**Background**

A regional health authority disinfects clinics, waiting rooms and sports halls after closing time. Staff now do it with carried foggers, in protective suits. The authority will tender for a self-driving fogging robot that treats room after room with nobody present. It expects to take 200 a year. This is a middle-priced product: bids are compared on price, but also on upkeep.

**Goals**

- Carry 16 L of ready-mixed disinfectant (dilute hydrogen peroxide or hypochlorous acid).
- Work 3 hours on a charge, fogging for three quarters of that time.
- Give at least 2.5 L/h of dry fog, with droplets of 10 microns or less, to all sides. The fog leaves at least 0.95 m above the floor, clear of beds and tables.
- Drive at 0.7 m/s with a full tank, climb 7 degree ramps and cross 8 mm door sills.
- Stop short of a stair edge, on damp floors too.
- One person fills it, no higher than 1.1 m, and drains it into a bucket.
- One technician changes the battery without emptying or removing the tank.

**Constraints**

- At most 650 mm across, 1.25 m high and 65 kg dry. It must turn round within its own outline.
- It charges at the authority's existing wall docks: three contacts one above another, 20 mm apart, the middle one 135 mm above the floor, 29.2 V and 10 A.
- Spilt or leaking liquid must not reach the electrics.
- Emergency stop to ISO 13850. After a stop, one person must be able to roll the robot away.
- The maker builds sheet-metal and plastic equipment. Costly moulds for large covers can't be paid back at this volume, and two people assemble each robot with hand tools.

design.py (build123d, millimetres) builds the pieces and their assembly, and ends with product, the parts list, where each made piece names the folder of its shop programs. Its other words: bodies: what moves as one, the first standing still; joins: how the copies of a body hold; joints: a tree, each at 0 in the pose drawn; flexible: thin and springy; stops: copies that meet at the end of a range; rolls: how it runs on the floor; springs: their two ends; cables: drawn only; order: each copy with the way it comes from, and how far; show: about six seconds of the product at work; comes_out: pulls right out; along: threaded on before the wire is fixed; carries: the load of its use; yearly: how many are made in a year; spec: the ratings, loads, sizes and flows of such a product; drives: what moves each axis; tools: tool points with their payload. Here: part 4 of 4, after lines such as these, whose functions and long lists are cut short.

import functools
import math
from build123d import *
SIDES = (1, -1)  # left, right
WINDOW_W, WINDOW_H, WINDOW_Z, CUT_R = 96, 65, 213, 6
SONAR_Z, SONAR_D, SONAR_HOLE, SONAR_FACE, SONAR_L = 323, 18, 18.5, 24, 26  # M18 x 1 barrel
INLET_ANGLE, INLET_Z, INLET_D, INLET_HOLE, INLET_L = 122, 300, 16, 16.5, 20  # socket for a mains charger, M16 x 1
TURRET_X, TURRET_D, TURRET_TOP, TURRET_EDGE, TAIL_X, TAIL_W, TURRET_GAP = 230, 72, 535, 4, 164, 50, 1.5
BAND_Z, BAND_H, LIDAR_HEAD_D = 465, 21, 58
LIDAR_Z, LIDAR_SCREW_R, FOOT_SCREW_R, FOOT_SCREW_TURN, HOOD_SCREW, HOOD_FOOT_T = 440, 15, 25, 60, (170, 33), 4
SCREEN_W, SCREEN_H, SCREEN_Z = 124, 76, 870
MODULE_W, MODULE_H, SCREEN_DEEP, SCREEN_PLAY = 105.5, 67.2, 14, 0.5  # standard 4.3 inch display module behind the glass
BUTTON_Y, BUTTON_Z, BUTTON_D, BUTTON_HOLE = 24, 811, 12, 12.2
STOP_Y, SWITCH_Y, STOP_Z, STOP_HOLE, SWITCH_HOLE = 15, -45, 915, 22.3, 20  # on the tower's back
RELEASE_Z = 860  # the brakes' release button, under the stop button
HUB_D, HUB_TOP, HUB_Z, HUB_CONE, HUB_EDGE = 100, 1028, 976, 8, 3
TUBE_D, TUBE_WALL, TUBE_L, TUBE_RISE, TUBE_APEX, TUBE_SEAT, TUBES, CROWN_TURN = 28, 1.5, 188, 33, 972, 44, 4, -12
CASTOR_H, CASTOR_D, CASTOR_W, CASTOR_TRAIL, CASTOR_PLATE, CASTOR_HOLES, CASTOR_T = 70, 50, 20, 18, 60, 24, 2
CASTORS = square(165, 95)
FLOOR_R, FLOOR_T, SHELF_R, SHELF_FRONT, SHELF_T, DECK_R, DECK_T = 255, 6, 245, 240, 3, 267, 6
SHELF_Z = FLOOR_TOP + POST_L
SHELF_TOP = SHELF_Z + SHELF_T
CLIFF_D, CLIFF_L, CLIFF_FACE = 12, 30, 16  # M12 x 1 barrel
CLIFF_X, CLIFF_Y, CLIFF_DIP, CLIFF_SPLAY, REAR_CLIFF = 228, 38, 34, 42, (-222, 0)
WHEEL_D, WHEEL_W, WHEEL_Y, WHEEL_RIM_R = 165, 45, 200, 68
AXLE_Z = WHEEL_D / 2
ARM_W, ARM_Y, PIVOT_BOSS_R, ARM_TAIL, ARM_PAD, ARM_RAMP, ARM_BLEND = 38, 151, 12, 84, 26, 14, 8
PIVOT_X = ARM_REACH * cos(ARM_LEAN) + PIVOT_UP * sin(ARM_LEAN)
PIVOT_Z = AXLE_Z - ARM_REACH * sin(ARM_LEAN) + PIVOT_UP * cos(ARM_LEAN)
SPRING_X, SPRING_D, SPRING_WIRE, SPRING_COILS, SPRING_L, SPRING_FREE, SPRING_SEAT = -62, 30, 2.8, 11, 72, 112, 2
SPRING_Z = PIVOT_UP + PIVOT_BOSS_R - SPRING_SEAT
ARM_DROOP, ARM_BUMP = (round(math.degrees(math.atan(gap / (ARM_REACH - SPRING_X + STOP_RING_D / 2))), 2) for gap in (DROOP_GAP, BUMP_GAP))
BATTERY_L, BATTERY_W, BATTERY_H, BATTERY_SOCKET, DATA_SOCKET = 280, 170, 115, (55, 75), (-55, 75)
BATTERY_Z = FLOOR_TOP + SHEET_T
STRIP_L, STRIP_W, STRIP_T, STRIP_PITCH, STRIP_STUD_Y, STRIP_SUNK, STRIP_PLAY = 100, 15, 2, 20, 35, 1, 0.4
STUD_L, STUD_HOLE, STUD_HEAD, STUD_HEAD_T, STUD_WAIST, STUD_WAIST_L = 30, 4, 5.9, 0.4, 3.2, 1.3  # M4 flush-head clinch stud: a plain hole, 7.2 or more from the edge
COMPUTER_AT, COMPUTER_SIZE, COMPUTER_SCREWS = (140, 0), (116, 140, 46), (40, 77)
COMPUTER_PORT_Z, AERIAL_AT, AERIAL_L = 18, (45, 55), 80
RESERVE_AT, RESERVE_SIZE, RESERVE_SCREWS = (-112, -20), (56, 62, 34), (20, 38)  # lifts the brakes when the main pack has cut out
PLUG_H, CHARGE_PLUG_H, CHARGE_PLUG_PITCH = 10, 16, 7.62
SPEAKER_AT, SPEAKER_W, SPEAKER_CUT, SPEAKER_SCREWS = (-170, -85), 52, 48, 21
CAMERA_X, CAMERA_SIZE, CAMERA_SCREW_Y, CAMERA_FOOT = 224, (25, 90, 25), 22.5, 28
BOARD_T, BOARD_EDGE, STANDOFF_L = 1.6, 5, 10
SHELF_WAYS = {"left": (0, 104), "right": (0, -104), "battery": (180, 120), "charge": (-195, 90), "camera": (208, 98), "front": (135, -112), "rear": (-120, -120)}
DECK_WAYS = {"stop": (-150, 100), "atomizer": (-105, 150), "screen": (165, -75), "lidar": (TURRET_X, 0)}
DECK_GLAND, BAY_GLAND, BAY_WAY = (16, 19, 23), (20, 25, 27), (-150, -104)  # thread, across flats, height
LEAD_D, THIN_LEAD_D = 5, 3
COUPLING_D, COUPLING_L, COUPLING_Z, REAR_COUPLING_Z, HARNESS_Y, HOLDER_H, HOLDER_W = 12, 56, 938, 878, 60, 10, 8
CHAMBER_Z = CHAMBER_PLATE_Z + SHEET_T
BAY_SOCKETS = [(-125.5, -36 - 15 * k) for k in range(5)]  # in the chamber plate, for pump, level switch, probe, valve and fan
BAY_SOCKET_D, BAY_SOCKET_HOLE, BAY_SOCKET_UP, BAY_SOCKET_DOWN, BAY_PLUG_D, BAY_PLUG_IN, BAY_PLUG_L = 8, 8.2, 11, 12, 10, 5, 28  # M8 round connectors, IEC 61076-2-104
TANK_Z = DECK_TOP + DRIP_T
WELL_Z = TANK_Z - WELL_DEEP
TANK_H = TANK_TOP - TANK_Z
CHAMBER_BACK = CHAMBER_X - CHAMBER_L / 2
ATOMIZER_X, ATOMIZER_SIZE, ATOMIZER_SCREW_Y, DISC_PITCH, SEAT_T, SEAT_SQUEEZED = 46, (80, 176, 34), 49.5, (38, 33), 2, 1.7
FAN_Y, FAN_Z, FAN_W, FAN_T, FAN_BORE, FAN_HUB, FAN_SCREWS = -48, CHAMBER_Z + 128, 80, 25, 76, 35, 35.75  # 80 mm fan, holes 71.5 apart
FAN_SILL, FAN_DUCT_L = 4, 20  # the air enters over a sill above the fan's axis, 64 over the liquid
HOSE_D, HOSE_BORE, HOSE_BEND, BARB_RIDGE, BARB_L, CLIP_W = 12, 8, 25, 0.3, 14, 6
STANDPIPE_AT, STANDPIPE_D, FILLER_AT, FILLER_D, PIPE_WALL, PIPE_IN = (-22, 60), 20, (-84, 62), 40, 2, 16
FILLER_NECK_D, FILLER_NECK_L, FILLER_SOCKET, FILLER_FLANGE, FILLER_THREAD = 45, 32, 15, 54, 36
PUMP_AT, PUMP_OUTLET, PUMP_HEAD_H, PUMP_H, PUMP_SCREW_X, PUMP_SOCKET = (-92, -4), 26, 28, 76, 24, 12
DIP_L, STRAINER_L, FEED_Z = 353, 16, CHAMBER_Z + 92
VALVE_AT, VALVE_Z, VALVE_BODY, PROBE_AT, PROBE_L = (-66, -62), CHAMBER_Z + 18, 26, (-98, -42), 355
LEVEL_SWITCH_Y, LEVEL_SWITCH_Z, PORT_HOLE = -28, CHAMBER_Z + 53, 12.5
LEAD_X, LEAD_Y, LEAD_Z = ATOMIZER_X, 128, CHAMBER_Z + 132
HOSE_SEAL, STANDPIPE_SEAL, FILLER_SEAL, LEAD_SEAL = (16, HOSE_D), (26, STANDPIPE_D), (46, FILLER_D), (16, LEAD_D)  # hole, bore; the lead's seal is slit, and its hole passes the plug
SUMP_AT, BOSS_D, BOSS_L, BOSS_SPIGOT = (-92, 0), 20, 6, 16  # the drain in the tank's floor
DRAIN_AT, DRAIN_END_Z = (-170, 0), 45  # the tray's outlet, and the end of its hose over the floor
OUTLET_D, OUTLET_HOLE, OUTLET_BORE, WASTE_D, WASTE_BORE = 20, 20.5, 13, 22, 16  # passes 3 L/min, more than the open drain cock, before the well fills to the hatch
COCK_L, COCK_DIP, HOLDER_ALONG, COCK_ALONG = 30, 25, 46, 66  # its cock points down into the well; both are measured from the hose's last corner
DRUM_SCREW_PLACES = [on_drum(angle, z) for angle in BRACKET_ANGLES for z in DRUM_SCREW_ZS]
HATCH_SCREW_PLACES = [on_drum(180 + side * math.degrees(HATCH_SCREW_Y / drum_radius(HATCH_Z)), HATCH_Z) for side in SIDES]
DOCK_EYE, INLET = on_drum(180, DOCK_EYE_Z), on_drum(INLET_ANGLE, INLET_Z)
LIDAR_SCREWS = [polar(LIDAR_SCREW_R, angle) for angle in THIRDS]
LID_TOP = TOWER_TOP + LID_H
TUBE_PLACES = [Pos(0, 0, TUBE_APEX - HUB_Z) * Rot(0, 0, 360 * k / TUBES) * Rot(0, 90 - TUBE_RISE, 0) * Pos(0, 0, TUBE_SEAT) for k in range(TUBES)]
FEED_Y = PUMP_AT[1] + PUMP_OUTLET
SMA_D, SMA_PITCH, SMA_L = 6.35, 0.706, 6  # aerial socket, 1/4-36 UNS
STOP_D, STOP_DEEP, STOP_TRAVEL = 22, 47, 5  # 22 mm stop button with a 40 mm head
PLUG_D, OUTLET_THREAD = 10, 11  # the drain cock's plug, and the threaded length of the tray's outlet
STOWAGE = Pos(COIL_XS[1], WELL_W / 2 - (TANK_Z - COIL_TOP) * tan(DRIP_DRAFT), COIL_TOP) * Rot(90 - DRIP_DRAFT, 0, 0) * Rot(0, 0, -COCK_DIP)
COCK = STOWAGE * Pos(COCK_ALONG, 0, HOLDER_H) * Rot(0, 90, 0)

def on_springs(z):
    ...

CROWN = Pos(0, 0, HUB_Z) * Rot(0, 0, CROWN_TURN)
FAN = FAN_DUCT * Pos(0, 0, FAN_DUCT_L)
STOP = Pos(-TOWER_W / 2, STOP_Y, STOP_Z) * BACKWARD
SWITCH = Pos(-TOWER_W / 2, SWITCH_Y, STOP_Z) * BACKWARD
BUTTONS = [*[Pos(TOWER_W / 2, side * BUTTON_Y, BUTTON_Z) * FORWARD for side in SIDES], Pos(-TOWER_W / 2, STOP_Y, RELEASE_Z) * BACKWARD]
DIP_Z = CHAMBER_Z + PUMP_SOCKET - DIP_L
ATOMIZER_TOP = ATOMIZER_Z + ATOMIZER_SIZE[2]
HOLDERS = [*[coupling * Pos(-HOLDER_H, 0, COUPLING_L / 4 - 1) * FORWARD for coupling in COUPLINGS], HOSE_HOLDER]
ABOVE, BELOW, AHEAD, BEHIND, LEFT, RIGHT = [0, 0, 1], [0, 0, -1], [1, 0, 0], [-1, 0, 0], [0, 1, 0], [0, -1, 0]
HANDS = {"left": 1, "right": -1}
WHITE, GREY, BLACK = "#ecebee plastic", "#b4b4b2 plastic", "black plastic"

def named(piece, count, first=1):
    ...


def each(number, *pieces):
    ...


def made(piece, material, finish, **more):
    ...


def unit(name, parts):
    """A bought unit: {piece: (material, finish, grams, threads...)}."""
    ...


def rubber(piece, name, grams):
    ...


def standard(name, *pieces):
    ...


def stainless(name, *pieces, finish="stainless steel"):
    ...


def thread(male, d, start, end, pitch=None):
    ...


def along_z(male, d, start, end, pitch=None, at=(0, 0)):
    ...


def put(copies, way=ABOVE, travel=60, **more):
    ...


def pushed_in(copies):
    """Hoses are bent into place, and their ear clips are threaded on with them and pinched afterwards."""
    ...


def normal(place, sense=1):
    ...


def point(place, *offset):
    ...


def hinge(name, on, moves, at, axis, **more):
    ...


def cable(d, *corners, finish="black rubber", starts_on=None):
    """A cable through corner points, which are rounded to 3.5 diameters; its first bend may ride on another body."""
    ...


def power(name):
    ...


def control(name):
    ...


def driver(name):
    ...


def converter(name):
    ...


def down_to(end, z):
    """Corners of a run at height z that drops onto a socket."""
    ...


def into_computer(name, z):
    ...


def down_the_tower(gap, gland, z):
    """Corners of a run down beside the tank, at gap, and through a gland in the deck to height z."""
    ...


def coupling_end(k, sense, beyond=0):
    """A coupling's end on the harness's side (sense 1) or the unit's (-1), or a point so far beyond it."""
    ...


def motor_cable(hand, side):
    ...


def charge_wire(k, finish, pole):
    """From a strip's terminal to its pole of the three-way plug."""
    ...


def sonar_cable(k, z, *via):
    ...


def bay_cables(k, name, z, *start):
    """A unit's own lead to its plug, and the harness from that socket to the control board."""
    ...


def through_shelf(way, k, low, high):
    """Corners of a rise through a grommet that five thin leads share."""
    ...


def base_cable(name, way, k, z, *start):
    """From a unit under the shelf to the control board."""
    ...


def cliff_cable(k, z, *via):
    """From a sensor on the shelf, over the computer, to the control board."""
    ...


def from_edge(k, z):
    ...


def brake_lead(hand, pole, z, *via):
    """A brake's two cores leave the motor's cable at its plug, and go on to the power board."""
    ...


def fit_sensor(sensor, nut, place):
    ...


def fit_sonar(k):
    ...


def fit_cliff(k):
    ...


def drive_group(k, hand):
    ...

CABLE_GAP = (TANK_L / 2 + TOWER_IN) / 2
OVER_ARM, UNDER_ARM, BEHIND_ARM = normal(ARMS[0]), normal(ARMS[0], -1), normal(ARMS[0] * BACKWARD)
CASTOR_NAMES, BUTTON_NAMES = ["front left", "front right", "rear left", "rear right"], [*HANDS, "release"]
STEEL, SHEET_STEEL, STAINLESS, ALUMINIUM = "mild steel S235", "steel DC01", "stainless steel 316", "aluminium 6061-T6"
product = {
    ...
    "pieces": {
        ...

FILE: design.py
        **made("Chamber plate", STAINLESS, "stainless steel"), **made("Top plate", STAINLESS, "stainless steel"), **made("Baffle", STAINLESS, "stainless steel"),
        **made("Fog chamber", "HDPE", "#e4e4d8 plastic"), **made("Chamber gasket", "foam", "dark grey foam"), **made("Atomizer seat", "rubber EPDM", "black rubber"),
        **made("Standpipe", "PVC", "grey plastic"), **made("Dip tube", "PVC", "grey plastic"), **made("Filler pipe", "PVC", "grey plastic"),
        **made("Spring anchor", ALUMINIUM, "aluminium"), **made("Dish gasket", "rubber EPDM", "black rubber"),
        **unit("brushless hub servo motor 6.5 inch, 24 V 150 W, 5 N m, with spring-applied 6 N m brake (24 V 8 W), Hall sensors and 1024-line encoder", {
            "Motor axle": ("steel C45", "steel", 130), "Motor stator": ("electrical steel M400-50A", "copper", 1250), "Motor encoder": ("FR4", "green", 10),
            "Motor magnets": ("NdFeB", "nickel", 210), "Motor back iron": (STEEL, "steel", 290), "Motor shell": ("aluminium A380", "aluminium", 310),
            "Motor brake": ("steel C45", "zinc steel", 420), "Brake lining": ("phenolic laminate", "#5a4634 plastic", 15),
            "Motor cover": ("aluminium A380", "black paint", 170), "Motor bearing": ("bearing steel 100Cr6", "steel", 30), "Tyre": ("rubber NR", "black rubber", 350)}),
        **unit("swivel castor, top plate 60 x 60, 50 x 20 rubber, trail 18, 40 kg", {
            "Castor plate": ("zinc steel", "zinc steel", 86), "Castor fork": ("zinc steel", "zinc steel", 93), "Castor wheel": ("rubber", "dark grey rubber", 33)}),
        **unit("flanged plain bush 10 x 12 x 10, flange 18, plastic", {"Bush": ("filled pa6 with solid lubricant", "dark grey plastic", 0.71)}),
        "Circlip": {"bought": "shaft circlip DIN 471 10 x 1, groove 9.6 x 1.1", "material": "spring steel", "finish": "blackened steel", "grams": 0.43, "flexible": True},
        **unit("LiFePO4 battery pack 25.6 V 35 Ah with 40 A protection board, thermistor and charge gauge on CAN", {"Battery": ("ABS", "#24467a plastic", 7800)}),
        **unit("LiFePO4 reserve pack 25.6 V 0.6 Ah, 1 A, with protection board, in a case with foot plate", {"Reserve battery": ("ABS", "#24467a plastic", 210)}),
        **unit("fanless navigation computer 9 to 36 V 25 W, with Wi-Fi, audio amplifier and USB", {"Computer": ("aluminium", "black anodised", 900, along_z(
            True, SMA_D, COMPUTER_SIZE[2], COMPUTER_SIZE[2] + SMA_L, SMA_PITCH, AERIAL_AT))}),
        **unit("Wi-Fi stub aerial, screw-on", {"Aerial": ("TPE", BLACK, 8, along_z(False, SMA_D, 0, SMA_L + 2, SMA_PITCH))}),
        **unit("dual hub servo driver 24 to 48 V, 2 x 15 A, 30 A peak, CAN, 24 V 1 A brake output with its own supply", {"Wheel driver": ("aluminium", "black anodised", 380)}),
        **unit("potted DC converter 24 V to 48 V 6 A 288 W", {"Fog converter": ("aluminium", "aluminium", 300)}),
        **unit("voice loudspeaker 52 mm square, 8 ohm 5 W", {"Speaker": ("zinc steel", "zinc steel", 106)}),
        **unit("stereo depth camera 90 x 25 x 25, USB, 5 V 2 W", {"Depth camera": ("aluminium", "aluminium", 72, *[
            thread(False, 3, (0, side * CAMERA_SCREW_Y, 0), (6, side * CAMERA_SCREW_Y, 0)) for side in SIDES])}),
        **unit("sealed ultrasonic range sensor M18 x 1, 5 V 0.1 W, with nut", {
            "Sonar": ("PBT-GF30", "dark grey plastic", 14, along_z(True, SONAR_D, 0, -SONAR_L, 1)), "Sonar nut": ("PA6", BLACK, 1, along_z(False, SONAR_D, 0, 4, 1))}),
        **unit("infrared dock receiver M18 x 1, two channels, 5 V 0.05 W, with nut", {
            "Dock eye": ("PBT-GF30", BLACK, 12, along_z(True, SONAR_D, 0, -SONAR_L, 1)), "Dock eye nut": ("PA6", BLACK, 1, along_z(False, SONAR_D, 0, 4, 1))}),
        **unit("infrared time-of-flight cliff sensor M12 x 1, range 30 to 1000, 10 ms, 5 V 0.2 W, with nut", {
            "Cliff sensor": ("PBT-GF30", BLACK, 7, along_z(True, CLIFF_D, 0, -CLIFF_L, 1)), "Cliff sensor nut": ("PA6", BLACK, 0.6, along_z(False, CLIFF_D, 0, 4, 1))}),
        **unit("keyed charging socket M16 x 1, 2 poles, 30 V 5 A, with cap and nut", {
            "Charging inlet": ("PA6", BLACK, 9, along_z(True, INLET_D, 0, -12, 1)), "Charging inlet nut": ("PA6", BLACK, 0.5, along_z(False, INLET_D, 0, 3, 1))}),
        **rubber("Safety edge", "self-adhesive pressure-sensitive safety edge 18 x 10, 590 long, with 8k2 end resistor", 85),
        **unit("spinning lidar 25 m, 10 Hz, with brushless motor, USB, 5 V 2.5 W", {
            "Lidar base": ("PC", WHITE, 120, *[along_z(False, 3, 0, 6, at=xy) for xy in LIDAR_SCREWS]), "Lidar head": ("PC", BLACK, 65)}),
        **unit("touch screen 4.3 inch with bonded cover glass and two key inputs, USB, 5 V 2 W", {"Screen": ("glass", "black glass", 150)}),
        **unit("sealed push button M12 x 0.75, momentary, 24 V 2 A", {
            "Button body": ("stainless steel 304", "stainless steel", 5, along_z(True, BUTTON_D, 0, -12, 0.75)), "Button plunger": ("stainless steel 304", "stainless steel", 0.8),
            "Button nut": ("nickel brass", "nickel", 1.1, along_z(False, BUTTON_D, 0, 3, 0.75))}),
        **unit("latching emergency stop switch M22 x 1.5, 40 mm mushroom, two NC contacts and one NO, 24 V 3 A", {
            "Stop button body": ("PA6", "yellow plastic", 14, along_z(True, STOP_D, -0.5, -13, 1.5)), "Stop button head": ("PA6", "red plastic", 14),
            "Stop button nut": ("PA6", "grey plastic", 4, along_z(False, STOP_D, 0, 6, 1.5)), "Stop button contacts": ("PA6", "grey plastic", 38)}),
        **unit("snap-in rocker switch for a 20 mm hole, on-off, 24 V 6 A", {"Switch body": ("PA6", BLACK, 4.1), "Switch rocker": ("PC", BLACK, 1.6)}),
        **unit("submersible ten-disc ultrasonic atomizer 48 V 200 W, 3 L/h, with dry-run cut-out", {"Atomizer": (STAINLESS, "stainless steel", 1300)}),
        **unit("splash-proof fan with brushless motor, 80 x 80 x 25, 24 V 2.4 W, 64 m3/h", {"Fan frame": ("PBT-GF30", BLACK, 43.5), "Fan rotor": ("PBT-GF30", "dark grey plastic", 30)}),
        **unit("spacer frame 80 x 80 x 20, holes 71.5 apart", {"Fan duct": ("PBT-GF30", BLACK, 28)}),
        **unit("self-priming diaphragm pump 24 V 6 W, 0.5 L/min, EPDM", {"Pump": ("PVC", BLACK, 160)}),
        **unit("suction strainer for 8 mm bore, 80 mesh", {"Strainer": ("PVC", "white plastic", 3)}),
        **unit("solenoid angle valve 24 V 4 W, normally open, M12 x 1.5 inlet", {"Return valve": ("PP", BLACK, 95, thread(
            True, 12, (CHAMBER_BACK - VALVE_AT[0], 0, 0), (CHAMBER_BACK - VALVE_AT[0] + 12, 0, 0), 1.5))}),
        **unit("optical level switch M12 x 1.5, 5 V", {"Level switch": ("PPSU", BLACK, 6, along_z(True, 12, 0, 12, 1.5))}),
        **unit(f"capacitive level probe {HOSE_D} x {PROBE_L}, 5 V, 0 to 3 V out", {"Level probe": ("PP", "white plastic", 55)}),
        **unit("sealing lock nut M12 x 1.5", {"Port nut": ("PP", "white plastic", 1, along_z(False, 12, 0, 5, 1.5))}),
        **unit("sealing lock nut M20 x 1.5", {"Tray outlet nut": ("PP", "white plastic", 1.5, along_z(False, OUTLET_D, 0, 6))}),
        **unit("flush filler with vented screw cap, for 40 mm pipe", {
            "Filler neck": ("PVC", WHITE, 24, along_z(False, FILLER_THREAD, 2, -12, 2)), "Filler cap": ("PVC", WHITE, 20, along_z(True, FILLER_THREAD, 2, -8, 2))}),
        **unit("tank outlet M20 x 1.5 with 16 mm hose tail", {"Tray outlet": ("PP", "white plastic", 3.5, along_z(True, OUTLET_D, 0, -OUTLET_THREAD))}),
        **unit("in-line plug cock with 8 mm hose tails and T handle", {"Drain valve": ("PP", "white plastic", 8), "Drain handle": ("PP", "red plastic", 3)}),
        **rubber("Drain hose", "EPDM hose 8 x 12", 30), **rubber("Feed hose", "EPDM hose 8 x 12", 8), **rubber("Waste hose", "EPDM hose 16 x 22", 53),
        **rubber("Standpipe duckbill", "push-in duckbill for a 16 mm bore, opens at 2 mbar", 3), **rubber("Valve duckbill", "push-in duckbill for a 6 mm bore, opens at 2 mbar", 0.6),
        **unit("bridge handle, 110 between M5 screws, 40 high, 1500 N", {"Grip": ("PA6-GF30", BLACK, 45)}),
        **unit("cable gland M16 x 1.5, IP68, with sealing ring", {"Deck gland": ("PA6", "grey plastic", 6.4, along_z(True, DECK_GLAND[0], 0, -DECK_T - 1))}),
        **unit("cable gland M20 x 1.5, IP68, with sealing ring and slit insert for 5 x 3 mm", {"Bay gland": ("PA6", "grey plastic", 12, along_z(True, BAY_GLAND[0], 0, -DECK_T - 1))}),
        **unit("keyed in-line connector 12 mm, 4 poles, 60 V 5 A, IP67", {"Harness socket": ("PA6", BLACK, 5), "Harness plug": ("PA6", BLACK, 5)}),
        **unit("keyed snap-in round connector M8, 5 poles, 30 V 3 A, IP67: panel socket with nut, and plug", {
            "Bay socket": ("PA6", BLACK, 1.5, along_z(True, BAY_SOCKET_D, 0, BAY_SOCKET_UP - BAY_PLUG_IN, 0.5)),
            "Bay socket nut": (STAINLESS, "stainless steel", 0.9, along_z(False, BAY_SOCKET_D, 0, 3, 0.5)), "Bay plug": ("PA6", BLACK, 2.5)}),
        "Holder": {"bought": "self-adhesive clip for 12 mm", "material": "PA6", "finish": "white plastic", "grams": 0.8, "flexible": True},
        "Collar seal": {"bought": "self-adhesive EPDM wiper strip 7 x 2", "material": "rubber EPDM", "finish": "white rubber", "grams": 17, "flexible": True},
        "Lid gasket": {"bought": "self-adhesive soft closed-cell foam strip 5 x 5", "material": "foam", "finish": "white foam", "grams": 3.8, "flexible": True},
        "Duct seal": {"bought": "self-adhesive closed-cell foam strip 6 x 5", "material": "foam", "finish": "dark grey foam", "grams": 1.2, "flexible": True},
        **unit("ear clip 12 mm, stainless", {"Hose clip": ("stainless steel 304", "stainless steel", 1.2)}),
        **unit("ear clip 22 mm, stainless", {"Waste clip": ("stainless steel 304", "stainless steel", 2.3)}),
        **unit("wide nylon washer 4.3 x 20 x 1", {"Drum washer": ("PA6", GREY, 0.35)}),
        **rubber("Shelf grommet", "push-in cable grommet 20 x 15 for a 3 mm panel", 2), **rubber("Floor grommet", "push-in cable grommet 16 x 10 for a 6 mm panel", 2),
        **{piece: entry for name, (hole, bore), grams in (("Hose seal", HOSE_SEAL, 1.5), ("Standpipe seal", STANDPIPE_SEAL, 3.5), ("Filler seal", FILLER_SEAL, 6.5), ("Lead seal", LEAD_SEAL, 2))
           for piece, entry in rubber(name, f"push-in EPDM tank seal {hole} x {bore} for a 4 mm wall", grams).items()},
        **unit("brass board pillar M3 x 10 with 6 mm stud", {"Standoff": ("brass", "brass", 2.2, along_z(True, 3, 0, -6), along_z(False, 3, STANDOFF_L, STANDOFF_L - 6))}),
        "Crown O-ring": {"bought": "ORING 65x3", "material": "rubber EPDM"},
        **unit("bonded sealing washer M4, 9 x 1, stainless A4 and EPDM", {"Atomizer washer": (STAINLESS, "stainless steel", 0.3)}),
        **unit("flush-head self-clinching stud M4 x 30, tinned phosphor bronze", {"Strip stud": ("phosphor bronze", "tin", 3.3, along_z(True, 4, STRIP_T, STUD_L))}),
        **unit("insulated ring terminal M4, 2.5 mm2", {"Ring terminal": ("copper", "tin", 0.9)}),
        **unit("spring washer DIN 127 M4", {"Terminal washer": ("spring steel", "zinc steel", 0.2)}),
        **unit("knurled thumb screw M3 x 6, with collar, head 12 x 7.5, stainless", {"Hatch screw": (STAINLESS, "stainless steel", 3.5, along_z(True, 3, 0, -6))}),
        **unit("self-clinching nut M4, hardened stainless, for stainless sheet", {"Clinch nut": ("stainless steel", "stainless steel", 0.65, along_z(False, 4, 2, -0.9))}),
        # Screws in metal threads are set with medium threadlocker
        **standard("ISO7380 M3x6", "Board screw", "Speaker screw", "Camera screw", "Unit screw", "Camera bracket screw"), **standard("ISO7380 M3x8", "Lidar screw"),
        **standard("ISO7380 M3x5", "Cliff bracket screw"), **standard("ISO7380 M4x10", "Bar screw"),
        **standard("ISO7380 M5x10", "Strap screw"), **standard("ISO7380 M5x16", "Block screw", "Anchor screw"), **standard("ISO2338 4x10", "Fork dowel"),
        **standard("ISO7380 M6x8", "Castor screw"), **standard("ISO7380 M6x10", "Fork screw"), **standard("ISO4762 M6x16", "Clamp screw"),
        **standard("ISO4762 M8x130", "Spring bolt"), **standard("ISO4026 M8x30", "Post stud"),
        **standard("ISO7089 M4", "Strip washer"), **standard("ISO4032 M4", "Strip nut"), **standard("INSERT M3x4", "Hatch insert"), **standard("TAPPING 3.5x13", "Turret screw"),
        # Stainless wherever the disinfectant reaches
        **stainless("ISO7380 M4x10", "Drum screw", finish="blackened steel"), **stainless("ISO7380 M4x10", "Bracket screw", "Hood screw"),
        **stainless("ISO7380 M4x8", "Pump screw"), **stainless("ISO4762 M5x20", "Handle screw"), **stainless("ISO7380 M4x16", "Lid screw"), **stainless("ISO4762 M8x20", "Post screw"),
        **stainless("ISO4762 M4x45", "Atomizer screw"), **stainless("ISO7380 M6x16", "Rod screw"), **stainless("ISO4762 M4x55", "Fan screw"), **stainless("ISO4026 M6x25", "Rod stud"),
    },
    "bodies": {
        "frame": ["Floor plate-1"],
        **{f"{hand} arm": [*each(k, "Arm", "Axle clamp", "Motor axle", "Motor stator", "Motor encoder", "Motor brake"), *named("Bush", 2, 2 * k - 1), *named("Clamp screw", 4, 4 * k - 3)]
           for k, hand in enumerate(HANDS, 1)},
        **{f"{hand} wheel": [*each(k, "Motor shell", "Motor back iron", "Motor magnets", "Brake lining", "Motor cover", "Tyre"), *named("Motor bearing", 2, 2 * k - 1)] for k, hand in enumerate(HANDS, 1)},
        **{f"{name} fork": [f"Castor fork-{k}"] for k, name in enumerate(CASTOR_NAMES, 1)},
        **{f"{name} castor": [f"Castor wheel-{k}"] for k, name in enumerate(CASTOR_NAMES, 1)},
        "lidar head": ["Lidar head-1"], "fan rotor": ["Fan rotor-1"], "crown": ["Hub-1", "Crown O-ring-1", *named("Fog tube", TUBES)],
        "stop head": ["Stop button head-1"], "rocker": ["Switch rocker-1"], "drain handle": ["Drain handle-1"], "filler cap": ["Filler cap-1"],
        **{f"{name} plunger": [f"Button plunger-{k}"] for k, name in enumerate(BUTTON_NAMES, 1)},
    },
    "joins": [
        *[[skirt, "Floor plate-1", "weld"] for skirt in named("Skirt", 2)], ["Drain boss-1", "Tank-1", "weld"],
        *[[piece, "Tower shell-1", "weld"] for piece in ["Tower back-1", *named("Tower gusset", 4)]],
        *[[f"Bush-{k}", f"Arm-{(k + 1) // 2}", "press"] for k in range(1, 5)],  # sold oversize, for the H7 bore, but drawn at its size
        *[[f"Circlip-{k}", f"Pivot pin-{(k + 1) // 2}", "snap"] for k in range(1, 5)],
        *[[f"Strip stud-{k}", f"Charging strip-{(k + 1) // 2}", "stake"] for k in range(1, 7)],
        # The clinch nuts hold by sheet that flows into their undercut, which isn't drawn
        *[[nut, sheet, "press"] for nut, sheet in zip(named("Clinch nut", 13), 2 * ["Chamber plate-1"] + 3 * ["Top plate-1"] + 4 * ["Baffle-1"] + 2 * ["Chamber plate-1"] + 2 * ["Battery tray-1"])],
        *[[dowel, "Floor plate-1", "press"] for dowel in named("Fork dowel", 4)],  # m6 in H7
        *[[ring, guide, "press"] for ring, guide in zip(named("Stop ring", 4), 2 * named("Spring guide", 2))],
        *[[insert, "Drum rear-1", "press"] for insert in named("Hatch insert", 2)],  # knurled, and set with heat
        ["Battery pad-1", "Battery bar-1", "glue"], ["Battery pad-2", "Battery tray-1", "glue"], *[[pad_copy, "Chamber plate-1", "glue"] for pad_copy in named("Tank pad", 3)],
        *[[piece, "Drum front-1", "glue"] for piece in ["Camera pane-1", *named("Seam strip", 2), *named("Front bracket", 2)]],
        ["Level pane-1", "Shoulder-1", "glue"], ["Level pane-2", "Tower shell-1", "glue"], ["Screen-1", "Tower shell-1", "glue"],
        *[[handle, "Shoulder-1", "glue"] for handle in named("Handle", 2)], *[[tube, "Hub-1", "glue"] for tube in named("Fog tube", TUBES)],
        ["Chamber gasket-1", "Top plate-1", "glue"], ["Outlet socket-1", "Top plate-1", "glue"], ["Dip tube-1", "Pump-1", "glue"], ["Strainer-1", "Dip tube-1", "glue"],
        ["Filler pipe-1", "Filler neck-1", "glue"], ["Filler neck-1", "Lid-1", "glue"], ["Switch body-1", "Tower back-1", "snap"],
        ["Hatch duct-1", "Drip tray-1", "glue"], ["Duct seal-1", "Hatch duct-1", "glue"],
        ["Drip tray-1", "Deck-1", "glue"], ["Collar seal-1", "Shoulder-1", "glue"], ["Lid gasket-1", "Lid-1", "glue"], *[[f"Safety edge-{k}", f"Skirt-{k}", "glue"] for k in (1, 2)],
        *[[holder, wall, "glue"] for holder, wall in zip(named("Holder", 4), ("Tower shell-1", "Tower shell-1", "Tower back-1", "Drip tray-1"))],
        *[[holder, held, "clamp"] for holder, held in zip(named("Holder", 4), [*named("Harness socket", 3), "Drain hose-1"])],
        ["Standpipe duckbill-1", "Standpipe-1", "press"], ["Valve duckbill-1", "Return valve-1", "press"],
        *[[f"Standpipe seal-{k}", held, "press"] for k, wall in enumerate(("Tank-1", "Fog chamber-1"), 1) for held in ("Standpipe-1", wall)], ["Hose seal-3", "Level probe-1", "press"],
        *[[clip, hose, "clamp"] for clip, hose in zip(named("Hose clip", 3), ("Drain hose-1", "Drain hose-1", "Feed hose-1"))], ["Waste clip-1", "Waste hose-1", "clamp"],
        ["Waste hose-1", "Tray outlet-1", "press"], ["Drain hose-1", "Drain valve-1", "press"], ["Drain hose-1", "Drain boss-1", "press"], ["Feed hose-1", "Pump-1", "press"],
    ],
    "joints": [
        *[hinge(f"{hand} arm", "frame", f"{hand} arm", (PIVOT_X, side * ARM_Y, PIVOT_Z), LEFT, range=[-ARM_DROOP, ARM_BUMP]) for hand, side in HANDS.items()],
        *[hinge(f"{hand} wheel", f"{hand} arm", f"{hand} wheel", (0, side * WHEEL_Y, AXLE_Z), LEFT) for hand, side in HANDS.items()],
        *[hinge(f"{name} swivel", "frame", f"{name} fork", (x, y, CASTOR_H), ABOVE) for name, (x, y) in zip(CASTOR_NAMES, CASTORS)],
        *[hinge(f"{name} castor", f"{name} fork", f"{name} castor", (x - CASTOR_TRAIL, y, CASTOR_D / 2), LEFT) for name, (x, y) in zip(CASTOR_NAMES, CASTORS)],
        hinge("lidar", "frame", "lidar head", (TURRET_X, 0, BAND_Z), ABOVE),
        hinge("fan", "frame", "fan rotor", (CHAMBER_BACK, FAN_Y, FAN_Z), AHEAD),
        hinge("crown", "frame", "crown", (0, 0, HUB_Z), ABOVE, holds_by=["Crown O-ring-1", "Outlet socket-1"], lifts_off=True),
        hinge("main switch", "frame", "rocker", point(SWITCH, 0, 0, 0), BELOW, range=[0, 20], holds_by=["Switch rocker-1", "Switch body-1"]),
        hinge("drain", "frame", "drain handle", point(COCK, 0, 0, COCK_L / 2), normal(STOWAGE, -1), range=[0, 90], holds_by=["Drain handle-1", "Drain valve-1"]),
        {"name": "stop", "type": "slide", "on": "frame", "moves": "stop head", "at": point(STOP, 0, 0, 0), "axis": AHEAD, "range": [0, STOP_TRAVEL]},
        *[{"name": f"{name} button", "type": "slide", "on": "frame", "moves": f"{name} plunger", "at": point(button, 0, 0, 0), "axis": normal(button, -1), "range": [0, 1.5]}
          for name, button in zip(BUTTON_NAMES, BUTTONS)],
        {"name": "filler cap", "type": "screw", "on": "frame", "moves": "filler cap", "at": [*FILLER_AT, LID_TOP], "axis": ABOVE, "pitch": 2, "range": [0, 1800], "comes_out": True},
    ],
    "drives": [
        # The driver limits the wheels to 0.8 m/s (560 degrees a second) and 0.5 m/s2, and to 0.2 m/s when they reverse or turn on the spot,
        # on ramps, and where lidar, camera or sonars find anything within 0.5 m of the way ahead
        *[{"joint": f"{hand} wheel", "by": each(k, "Motor stator", "Motor magnets"), "rated": 5, "peak": 12, "speed": 1200, "brake": True} for k, hand in enumerate(HANDS, 1)],
        {"joint": "lidar", "by": ["Lidar base-1", "Lidar head-1"], "rated": 0.005, "peak": 0.01, "speed": 3600},
        {"joint": "fan", "by": ["Fan frame-1", "Fan rotor-1"], "rated": 0.005, "peak": 0.01, "speed": 18000},
    ],
    "tools": [{"on": "Tank-1", "at": [0, 0, TANK_Z + TANK_H / 2], "payload_kg": 16}],
    "carries": [{"on": ["Tank-1"], "newtons": 160}],
    "stops": [{"joint": f"{hand} arm", "at": angle, "between": [f"Arm-{k}", f"Stop ring-{ring}"]} for k, hand in enumerate(HANDS, 1) for angle, ring in ((-ARM_DROOP, k), (ARM_BUMP, k + 2))],
    "springs": [{"copy": f"Spring-{k}", "from": [f"{hand} arm", point(seat, 0, 0, 0)], "to": ["frame", point(seat, 0, 0, SPRING_L)]}
                for k, (hand, seat) in enumerate(zip(HANDS, on_springs(SPRING_Z)), 1)],
    "rolls": {"along": AHEAD, "wheels": [*[[f"{hand} wheel", f"Tyre-{k}"] for k, hand in enumerate(HANDS, 1)], *[[f"{name} castor", f"Castor wheel-{k}"] for k, name in enumerate(CASTOR_NAMES, 1)]]},

    # Rails, all from the 25.6 V pack (40 A) through the power board's 30 A main fuse:
    #   drive  25.6 V, 30 A relays K1 and K2 in series, 25 A fuse -> wheel driver -> each hub motor with its brake, Hall sensors and encoder (one 7 mm cable through the axle)
    #   fog    25.6 V, relay K3, 15 A fuse -> converter -> 48 V 4.2 A -> atomizer
    #   logic  25.6 V, 5 A fuse, main switch -> computer (1 A) and control board (1 A; 5 V 0.5 A and 3.3 V from its regulators)
    #   coil   25.6 V 0.8 A, from logic through the stop button's two NC contacts -> coils of K1 to K3, and the driver's brake output
    #   brake  25.6 V 0.67 A to both brakes, through one diode from the driver's brake output and through another from the release rail
    #   release  25.6 V 0.67 A, from the logic fuse ahead of the main switch or from the reserve battery, each through a diode, then through the stop button's NO contact and the release button
    #   reserve  0.1 A up to 28 V, from the charge rail through a limiter on the power board -> reserve battery
    #   charge 29.2 V 10 A from the dock's strips, 15 A fuse, relay K4, which the middle strip closes, so that the strips are dead off the dock
    #   inlet  29.2 V 3 A from a mains charger at the charging inlet, through a diode and a 5 A fuse; the drive stays off while the pack reports a charge
    # To push it by hand, the stop button is pressed in, which cuts the drive, and the release button under it is held. That lifts the brakes by wire alone,
    # with the main switch on or off. The robot parks with a tenth of its charge left; with a pack that has cut out, the reserve battery feeds the release.
    # The control board closes K1, and K2 once a resistor has charged the driver; it reads the drive rail back, and won't start on a welded contact.
    # It switches K3, pump, valve and fan (24 V, 0.02, 0.25, 0.17 and 0.1 A), and reads sonars, level switch, probe, dock eye and middle strip (on the dock the drive stays off).
    # A cliff sensor or a safety edge makes it brake; so does a knock or push on the shell, which shows in its inertial unit and the wheels' current.
    # A cliff is a floor that falls by over 60 mm within 50 mm of travel, or gives no echo; a ramp's crest falls away more slowly.
    # By CAN it commands the wheel driver and reads the pack's charge, current and temperature.
    # The computer reads control board, lidar, camera and screen with its two buttons by USB (5 V), and drives the speaker.
    # The harness is laid before shoulder and tower go on. The five thin leads pass the bay gland's slit insert with their plugs on; the others get theirs afterwards.
    # Pump, valve and fan use poles 1 and 2 of the bay sockets, level switch and probe 3 to 5, so that a wrong plug does no harm.
    "cables": [
        *[motor_cable(hand, side) for hand, side in HANDS.items()],
        cable(8, (BATTERY_L / 2 + PLUG_H, BATTERY_SOCKET[0], BATTERY_Z + BATTERY_SOCKET[1]), (SHELF_WAYS["battery"][0], BATTERY_SOCKET[0], BATTERY_Z + BATTERY_SOCKET[1]),
              (*SHELF_WAYS["battery"], BATTERY_Z + BATTERY_SOCKET[1]), (*SHELF_WAYS["battery"], 325), (55, 122, 325), *down_to(power("battery"), 325), finish="orange rubber"),
        charge_wire(0, "black rubber", 0), charge_wire(1, "white rubber", 1), charge_wire(2, "red rubber", -1),
        cable(7, *down_to(power("drive"), 325)[::-1], *down_to(driver("power"), 325), finish="orange rubber"),
        cable(6, *down_to(power("fog"), 305)[::-1], *down_to(converter("in"), 305), finish="orange rubber"),
        cable(THIN_LEAD_D, (*RESERVE_AT, SHELF_TOP + RESERVE_SIZE[2]), (*RESERVE_AT, 290), *down_to(power("reserve"), 290), finish="orange rubber"),
        cable(3, *down_to(power("lift"), 320)[::-1], *down_to(driver("brake"), 320)),
        brake_lead("left", -4, 333), brake_lead("right", 4, 340),
        cable(4, point(INLET, 0, 0, -INLET_L), point(INLET, 0, 0, -INLET_L - 16), (*point(INLET, 0, 0, -INLET_L - 16)[:2], 382), *down_to(power("inlet"), 382), finish="orange rubber"),
        cable(4, *down_to(power("computer"), 300)[::-1], (45, 130, 300), *into_computer("power", 300)),
        cable(6, *down_to(power("logic"), 346)[::-1], *down_to(control("logic"), 346)),
        cable(3, *down_to(driver("can"), 301)[::-1], *down_to(control("can"), 301)),
        cable(4, *down_to(control("link"), 290)[::-1], *into_computer("link", 290)),
        cable(LEAD_D, (TURRET_X, 0, LIDAR_Z), (TURRET_X, 0, 365), *into_computer("lidar", 365)),
        cable(4, (CAMERA_X + 12, CAMERA_SIZE[1] / 2, WINDOW_Z), (CAMERA_X + 12, 70, WINDOW_Z), (*SHELF_WAYS["camera"], WINDOW_Z), (*SHELF_WAYS["camera"], 300), *into_computer("camera", 300)),
        cable(2.5, (SPEAKER_AT[0] + 16, SPEAKER_AT[1], SHELF_Z - 14), (-135, SPEAKER_AT[1], SHELF_Z - 14), *through_shelf("rear", 1, SHELF_Z - 14, 335), *into_computer("speaker", 335)),
        sonar_cable(1, SONAR_Z), sonar_cable(2, 294, (-200, 71, 294), (-190, -40, 294)), sonar_cable(3, SONAR_Z, (-150, -80, SONAR_Z)),
        cliff_cable(1, 316, (60, -140)), cliff_cable(2, 304, (70, -150)), cliff_cable(3, 304), base_cable("edge 1", "front", 1, 295, *from_edge(1, 110)),
        base_cable("battery", "front", 0, 300, (BATTERY_L / 2 + PLUG_H / 2, DATA_SOCKET[0], BATTERY_Z + DATA_SOCKET[1]), (175, DATA_SOCKET[0], BATTERY_Z + DATA_SOCKET[1])),
        base_cable("cliff 4", "rear", 3, 280, (*REAR_CLIFF, CASTOR_H + CLIFF_L), (*REAR_CLIFF, 135), (-160, -90, 135)), base_cable("edge 2", "rear", 4, 280, *from_edge(2, 110)),
        base_cable("dock", "rear", 0, 280, point(DOCK_EYE, 0, 0, -SONAR_L), point(DOCK_EYE, 0, 0, -SONAR_L - 16)),
        # Screen and buttons
        *[cable(2.5, (CABLE_GAP - 2, side * BUTTON_Y, BUTTON_Z + BUTTON_D / 2), (CABLE_GAP - 2, side * BUTTON_Y, SCREEN_Z - MODULE_H / 2)) for side in SIDES],
        cable(4, (CABLE_GAP, MODULE_W / 2, SCREEN_Z), (CABLE_GAP, 75, SCREEN_Z), coupling_end(0, -1, 47), coupling_end(0, -1)),
        cable(LEAD_D, coupling_end(0, 1), coupling_end(0, 1, HARNESS_Y - COUPLING_L / 2), (CABLE_GAP, -HARNESS_Y, CHAMBER_Z + 30),
              *down_the_tower((CABLE_GAP, -HARNESS_Y), DECK_WAYS["screen"], 310), *into_computer("screen", 310)),
        # Atomizer
        cable(LEAD_D, (ATOMIZER_X, ATOMIZER_SIZE[1] / 2 - 10, ATOMIZER_TOP + PLUG_H), (LEAD_X, ATOMIZER_SIZE[1] / 2 - 10, LEAD_Z), (LEAD_X, LEAD_Y, LEAD_Z),
              coupling_end(1, -1, 28), coupling_end(1, -1)),
        cable(LEAD_D, coupling_end(1, 1), coupling_end(1, 1, 22), *down_the_tower(coupling_end(1, 1, 22)[:2], DECK_WAYS["atomizer"], 336), (-105, 100, 320), *down_to(converter("out"), 298)),
        # Main switch, stop button and release button
        cable(2.5, (-118, STOP_Y, RELEASE_Z + BUTTON_D / 2), (-118, STOP_Y, STOP_Z - 19)),
        cable(3, (-115, SWITCH_Y + 4, STOP_Z), (-115, STOP_Y - 15, STOP_Z)),
        cable(4, (-112, STOP_Y + 15, STOP_Z + 11), coupling_end(2, -1, 20), coupling_end(2, -1)),
        cable(LEAD_D, coupling_end(2, 1), coupling_end(2, 1, 20), (-CABLE_GAP, HARNESS_Y, CHAMBER_Z + 30),
              *down_the_tower((-CABLE_GAP, HARNESS_Y), DECK_WAYS["stop"], 372), *down_to(power("stop"), 372)),
        *bay_cables(0, "pump", 296, (PUMP_AT[0], PUMP_AT[1] - 15, CHAMBER_Z + 67), (PUMP_AT[0], BAY_SOCKETS[0][1], CHAMBER_Z + 67)),
        *bay_cables(1, "level", 290, (CHAMBER_BACK - 14, LEVEL_SWITCH_Y, LEVEL_SWITCH_Z), (-90, LEVEL_SWITCH_Y, LEVEL_SWITCH_Z)),
        *bay_cables(2, "probe", 302, (*PROBE_AT, CHAMBER_Z + 20), (*PROBE_AT, CHAMBER_Z + 49)),
        *bay_cables(3, "valve", 308, (VALVE_AT[0] - 12, VALVE_AT[1], CHAMBER_Z + 55), (-100, VALVE_AT[1], CHAMBER_Z + 55)),
        *bay_cables(4, "fan", 314, point(FAN, -FAN_W / 2, -28, 15), point(FAN, -FAN_W / 2 - 20, -28, 15)),
    ],
    "order": [
        {"put": ["Floor plate-1"]}, put(named("Skirt", 2), BELOW),
        *[put(each(k, "Castor plate", "Castor fork", "Castor wheel"), BELOW, 80) for k in range(1, 5)], put(named("Castor screw", 16), BELOW, 80),
        put(named("Fork dowel", 4), BELOW, 20), put(named("Fork", 2), BELOW), put(named("Fork screw", 4), BELOW), put(named("Spring anchor", 2)), put(named("Anchor screw", 4), BELOW, 80),
        # Each arm goes through the floor plate pivot first, and is then swung up into its fork
        *[step for k, hand in enumerate(HANDS, 1) for step in (drive_group(k, hand), put(f"@{hand} drive", ABOVE, 180, turn={"at": [0, 0, AXLE_Z], "axis": LEFT, "angle": 55}))],
        put("Pivot pin-1", RIGHT, 70), put("Pivot pin-2", LEFT, 70), put(["Circlip-1", "Circlip-3"], LEFT, 10), put(["Circlip-2", "Circlip-4"], RIGHT, 10),
        put(named("Stop ring", 2), BEHIND_ARM), put(named("Spring guide", 2), OVER_ARM, 80), put(named("Stop ring", 2, 3), OVER_ARM),
        put(named("Spring", 2), OVER_ARM, 80), put(named("Spring cap", 2), OVER_ARM, 80), put(named("Spring bolt", 2), OVER_ARM, 150),
        put(named("Floor grommet", 2), ABOVE, 10), *fit_cliff(4),
        {"group": "battery tray", "steps": [{"put": ["Battery tray-1"]}, put(named("Clinch nut", 2, 12), BEHIND, 10), put("Battery pad-2", AHEAD, 20)]},
        put("@battery tray", ABOVE, 150), put(named("Battery strap", 2), ABOVE, 160),
        put(named("Strap screw", 4), ABOVE, 160),
        *[{"group": f"strip {k}", "steps": [{"put": [f"Charging strip-{k}"]}, put(named("Strip stud", 2, 2 * k - 1), BEHIND, 30)]} for k in (1, 2, 3)],
        {"group": "charging block", "steps": [
            {"put": ["Charging block-1"]}, *[put(f"@strip {k}", BEHIND, 30) for k in (1, 2, 3)],
            *[put(copies, AHEAD, 20) for copies in (named("Strip washer", 6), named("Strip nut", 6), named("Ring terminal", 3), named("Terminal washer", 3), named("Strip nut", 3, 7))]]},
        put("@charging block", ABOVE, 160), put(named("Block screw", 2), BELOW, 80),
        put(named("Drum bracket", 4), ABOVE, 160), put(named("Bracket screw", 4), BELOW, 80), put(named("Post", 4), ABOVE, 180), put(named("Post screw", 4), BELOW, 80), put(named("Post stud", 4)),
        put("Safety edge-1", AHEAD, 30), put("Safety edge-2", BEHIND, 30),
        {"group": "camera", "steps": [{"put": ["Camera bracket-1"]}, put("Depth camera-1", AHEAD, 20), put(named("Camera screw", 2), BEHIND, 40)]},
        {"group": "shelf", "steps": [
            {"put": ["Shelf-1"]}, put(named("Shelf grommet", 7), ABOVE, 10), put("@camera", BELOW), put(named("Camera bracket screw", 2), BELOW),
            put(named("Cliff bracket", 3)), put(named("Cliff bracket screw", 6)), *fit_cliff(2), *fit_cliff(1), *fit_cliff(3),
            put(["Computer-1", "Wheel driver-1", "Fog converter-1", "Reserve battery-1", "Speaker-1"]), put(named("Unit screw", 16) + named("Speaker screw", 4)), put("Aerial-1"),
            put(named("Standoff", 12)), put(["Power board-1", "Control board-1"], ABOVE, 140), put(named("Board screw", 12), ABOVE, 140)]},
        put("@shelf", ABOVE, 80), put(named("Post", 4, 5), ABOVE, 160),
        {"group": "lidar", "steps": [{"put": ["Turret foot-1"]}, put(["Lidar base-1", "Lidar head-1"]), put(named("Lidar screw", 3), BELOW)]},
        {"group": "deck", "steps": [
            {"put": ["Deck-1"]}, put([*named("Deck gland", 4), "Bay gland-1"], ABOVE, 10), put("@lidar"), put(named("Turret screw", 3), BELOW, 30), put("Turret hood-1", ABOVE, 110), put(named("Hood screw", 2), ABOVE, 150),
            put(named("Low rod", 4), ABOVE, 150), put(named("Rod screw", 4), BELOW, 30)]},
        put("@deck"), put(named("Post screw", 4, 5), ABOVE, 400),
        {"group": "drip tray", "steps": [{"put": ["Drip tray-1"]}, put("Tray outlet-1", ABOVE, 150), put("Tray outlet nut-1", BELOW, 30), put("Holder-4", RIGHT, 30)]},
        put("@drip tray", ABOVE, 500), pushed_in("Waste hose-1"), pushed_in("Waste clip-1"), put("Hatch duct-1", BEHIND, 40), put("Duct seal-1", BEHIND, 20),
        {"group": "tank", "steps": [
            {"put": ["Tank-1"]}, put("Drain boss-1", BELOW, 20), put([*named("Hose seal", 3), "Standpipe seal-1", "Filler seal-1"], ABOVE, 10)]},
        put("@tank", ABOVE, 400), pushed_in("Drain hose-1"), {"put": ["Drain valve-1", "Drain handle-1"], "path": [[round(16 * v, 2) for v in normal(COCK)], [0, -35, 14], [-200, 0, 0]]},
        pushed_in(named("Hose clip", 2)), put(named("Rod stud", 4), ABOVE, 30),
        {"group": "chamber plate", "steps": [{"put": ["Chamber plate-1"]}, put(named("Clinch nut", 2) + named("Clinch nut", 2, 10), BELOW, 10),
                                             put(named("Bay socket", 5), BELOW, 20), put(named("Bay socket nut", 5), ABOVE, 20)]},
        {"group": "baffle", "steps": [{"put": ["Baffle-1"]}, put(named("Clinch nut", 4, 6), AHEAD, 10)]},
        {"group": "chamber", "steps": [
            {"put": ["Fog chamber-1"]}, put("Hose seal-4", BEHIND, 10), put("Standpipe seal-2", ABOVE, 200), put("Lead seal-1", LEFT, 10), put("Standpipe-1", BELOW, 80), put("Standpipe duckbill-1", BELOW, 20),
            put("Atomizer seat-1", ABOVE, 200), put("Atomizer-1", ABOVE, 200),
            put(["Return valve-1", "Level switch-1"], BEHIND, 30), {"put": named("Port nut", 2), "path": [[12, 0, 0], [12, 0, 0], [0, 0, 180]]}, put("Valve duckbill-1", BELOW, 20),
            put("@chamber plate", BELOW, 50), put(named("Atomizer washer", 2), ABOVE, 200), put(named("Atomizer screw", 2), ABOVE, 200), put(named("Tank pad", 3), BELOW, 50)]},
        put("@chamber"), {"group": "pump", "steps": [{"put": ["Pump-1"]}, put("Dip tube-1", BELOW, 20), put("Strainer-1", BELOW, 20)]},
        put("@pump", ABOVE, 550), put(named("Pump screw", 2), ABOVE, 200), pushed_in("Feed hose-1"), pushed_in("Hose clip-3"), put("Level probe-1", ABOVE, 550),
        {"put": ["@baffle"], "path": [[20, 0, 0], [0, 0, 120]]}, put("Fan duct-1", BEHIND, 100), put(["Fan frame-1", "Fan rotor-1"], BEHIND, 100), put(named("Fan screw", 4), BEHIND, 100),
        # Pump, valve, fan, level switch and probe are unplugged and changed with the tower lifted off; shoulder, drum and harness stay
        put(named("Bay plug", 5), ABOVE, 20), put(named("High rod", 4), ABOVE, 200),
        {"group": "shoulder", "steps": [{"put": ["Shoulder-1"]}, put(named("Handle", 2), BELOW, 100), put("Level pane-1", BEHIND), put("Collar seal-1", BELOW, 300)]},
        put("@shoulder", ABOVE, 600), put(named("Grip", 2), ABOVE, 600), put(named("Handle screw", 4), ABOVE, 600),
        {"group": "tower", "steps": [
            {"put": ["Tower shell-1"]}, put("Tower back-1", BEHIND), put(named("Tower gusset", 4), ABOVE, 20), put("Level pane-2", BEHIND), put("Screen-1", AHEAD, 30),
            *[put(each(k, "Button body", "Button plunger"), AHEAD, 30) for k in (1, 2)], put(named("Button nut", 2), BEHIND, 30),
            put(each(3, "Button body", "Button plunger"), BEHIND, 30), put("Button nut-3", AHEAD, 30),
            put(["Stop button body-1", "Stop button head-1"], BEHIND, 30), put("Stop button nut-1", AHEAD, 30), put("Stop button contacts-1", AHEAD, 30),
            put(["Switch body-1", "Switch rocker-1"], BEHIND, 70), *[put(f"Holder-{k}", normal(place), 30) for k, place in enumerate(HOLDERS[:3], 1)]]},
        put("@tower", ABOVE, 330), *[put(each(k, "Harness socket", "Harness plug"), ABOVE, 120) for k in (1, 2, 3)],
        # Crown, lid and top plate come off again to descale or change the atomizer; the tower stays on
        {"group": "top plate", "steps": [{"put": ["Top plate-1"]}, put(named("Clinch nut", 3, 3), BELOW, 10), put("Outlet socket-1", ABOVE, 20), put("Chamber gasket-1", BELOW, 20)]},
        put("@top plate", ABOVE, 30), put(named("Rod screw", 4, 5), ABOVE, 50), put("Dish gasket-1", ABOVE, 30),
        {"group": "lid", "steps": [{"put": ["Lid-1"]}, put("Lid gasket-1", BELOW, 10)]}, put("@lid", ABOVE, 30), put(named("Lid screw", 3), ABOVE, 30),
        {"group": "filler", "steps": [{"put": ["Filler neck-1"]}, put("Filler pipe-1", BELOW, 30)]}, put("@filler", ABOVE, 250), put("Filler cap-1", ABOVE, 20),
        {"group": "crown", "steps": [{"put": ["Hub-1"]}, put("Crown O-ring-1", BELOW, 20), *[put(f"Fog tube-{k}", normal(CROWN * place), 30) for k, place in enumerate(TUBE_PLACES, 1)]]},
        put("@crown", ABOVE, 30),
        put("Battery-1", AHEAD, 420), {"group": "battery bar", "steps": [{"put": ["Battery bar-1"]}, put("Battery pad-1", BEHIND, 20)]},
        put("@battery bar", AHEAD, 130), put(named("Bar screw", 2), AHEAD, 130),
        # The drum's halves go on last and come off first; behind them lie fuses, boards, springs and battery.
        {"group": "drum front", "steps": [
            {"put": ["Drum front-1"]}, put("Camera pane-1", BEHIND), put("Seam strip-1", RIGHT), put("Seam strip-2", LEFT),
            put("Front bracket-1", RIGHT), put("Front bracket-2", LEFT), *fit_sonar(1)]},
        put("@drum front", AHEAD, 300), put(named("Bracket screw", 2, 5), BELOW, 80),
        {"group": "drum rear", "steps": [
            {"put": ["Drum rear-1"]}, *[put(f"Hatch insert-{k}", normal(place), 30) for k, place in enumerate(HATCH_SCREW_PLACES, 1)], *fit_sonar(2), *fit_sonar(3),
            *fit_sensor("Dock eye-1", "Dock eye nut-1", DOCK_EYE), *fit_sensor("Charging inlet-1", "Charging inlet nut-1", INLET)]},
        put("@drum rear", BEHIND, 300), *[put(f"Drum washer-{k}", normal(place), 20) for k, place in enumerate(DRUM_SCREW_PLACES[::2], 1)],
        *[put(f"Drum screw-{k}", normal(place), 40) for k, place in enumerate(DRUM_SCREW_PLACES, 1)],
        put("Hatch-1", BEHIND, 30), *[put(f"Hatch screw-{k}", normal(place), 30) for k, place in enumerate(HATCH_SCREW_PLACES, 1)],
    ],
    "show": [
        {"move": {"crown": 45}, "seconds": 0.5}, {"move": {"left button": 1.5}, "seconds": 0.3},
        {"move": {"left button": 0, "lidar": 360, "fan": 720}, "seconds": 0.6},
        {"move": {"roll": 600, "lidar": 1440, "fan": 3600}, "seconds": 2.2, "steady": True},
        {"move": {"front left swivel": 180, "front right swivel": -180, "rear left swivel": 180, "rear right swivel": -180, "lidar": 1800, "fan": 4680}, "seconds": 0.9},
        {"move": {"roll": 0, "lidar": 2880, "fan": 7560}, "seconds": 2.2, "steady": True},
    ],
    "spec": {"grams": 55000, "volts": 24, "watts": 550, "run_hours": 3, "flows": [
        {"of": "air", "in": [CHAMBER_BACK - FAN_DUCT_L / 2, FAN_Y, FAN_Z], "out": point(CROWN * TUBE_PLACES[0], 0, 0, TUBE_L - 5), "bore": 20},
        {"of": "water", "in": [*PUMP_AT, DIP_Z + 20], "out": [CHAMBER_BACK + 10, FEED_Y, FEED_Z], "bore": 5},
        {"of": "water", "in": [*SUMP_AT, TANK_Z - BOSS_L + 2], "out": point(COCK, 0, 0, COCK_L + BARB_L - 3), "open": {"drain": 90}, "shut": {"drain": 0}, "bore": 5},
        {"of": "water", "in": [*DRAIN_AT, WELL_Z - 2], "out": [*DRAIN_AT, DRAIN_END_Z + 5], "bore": 12}]},
}
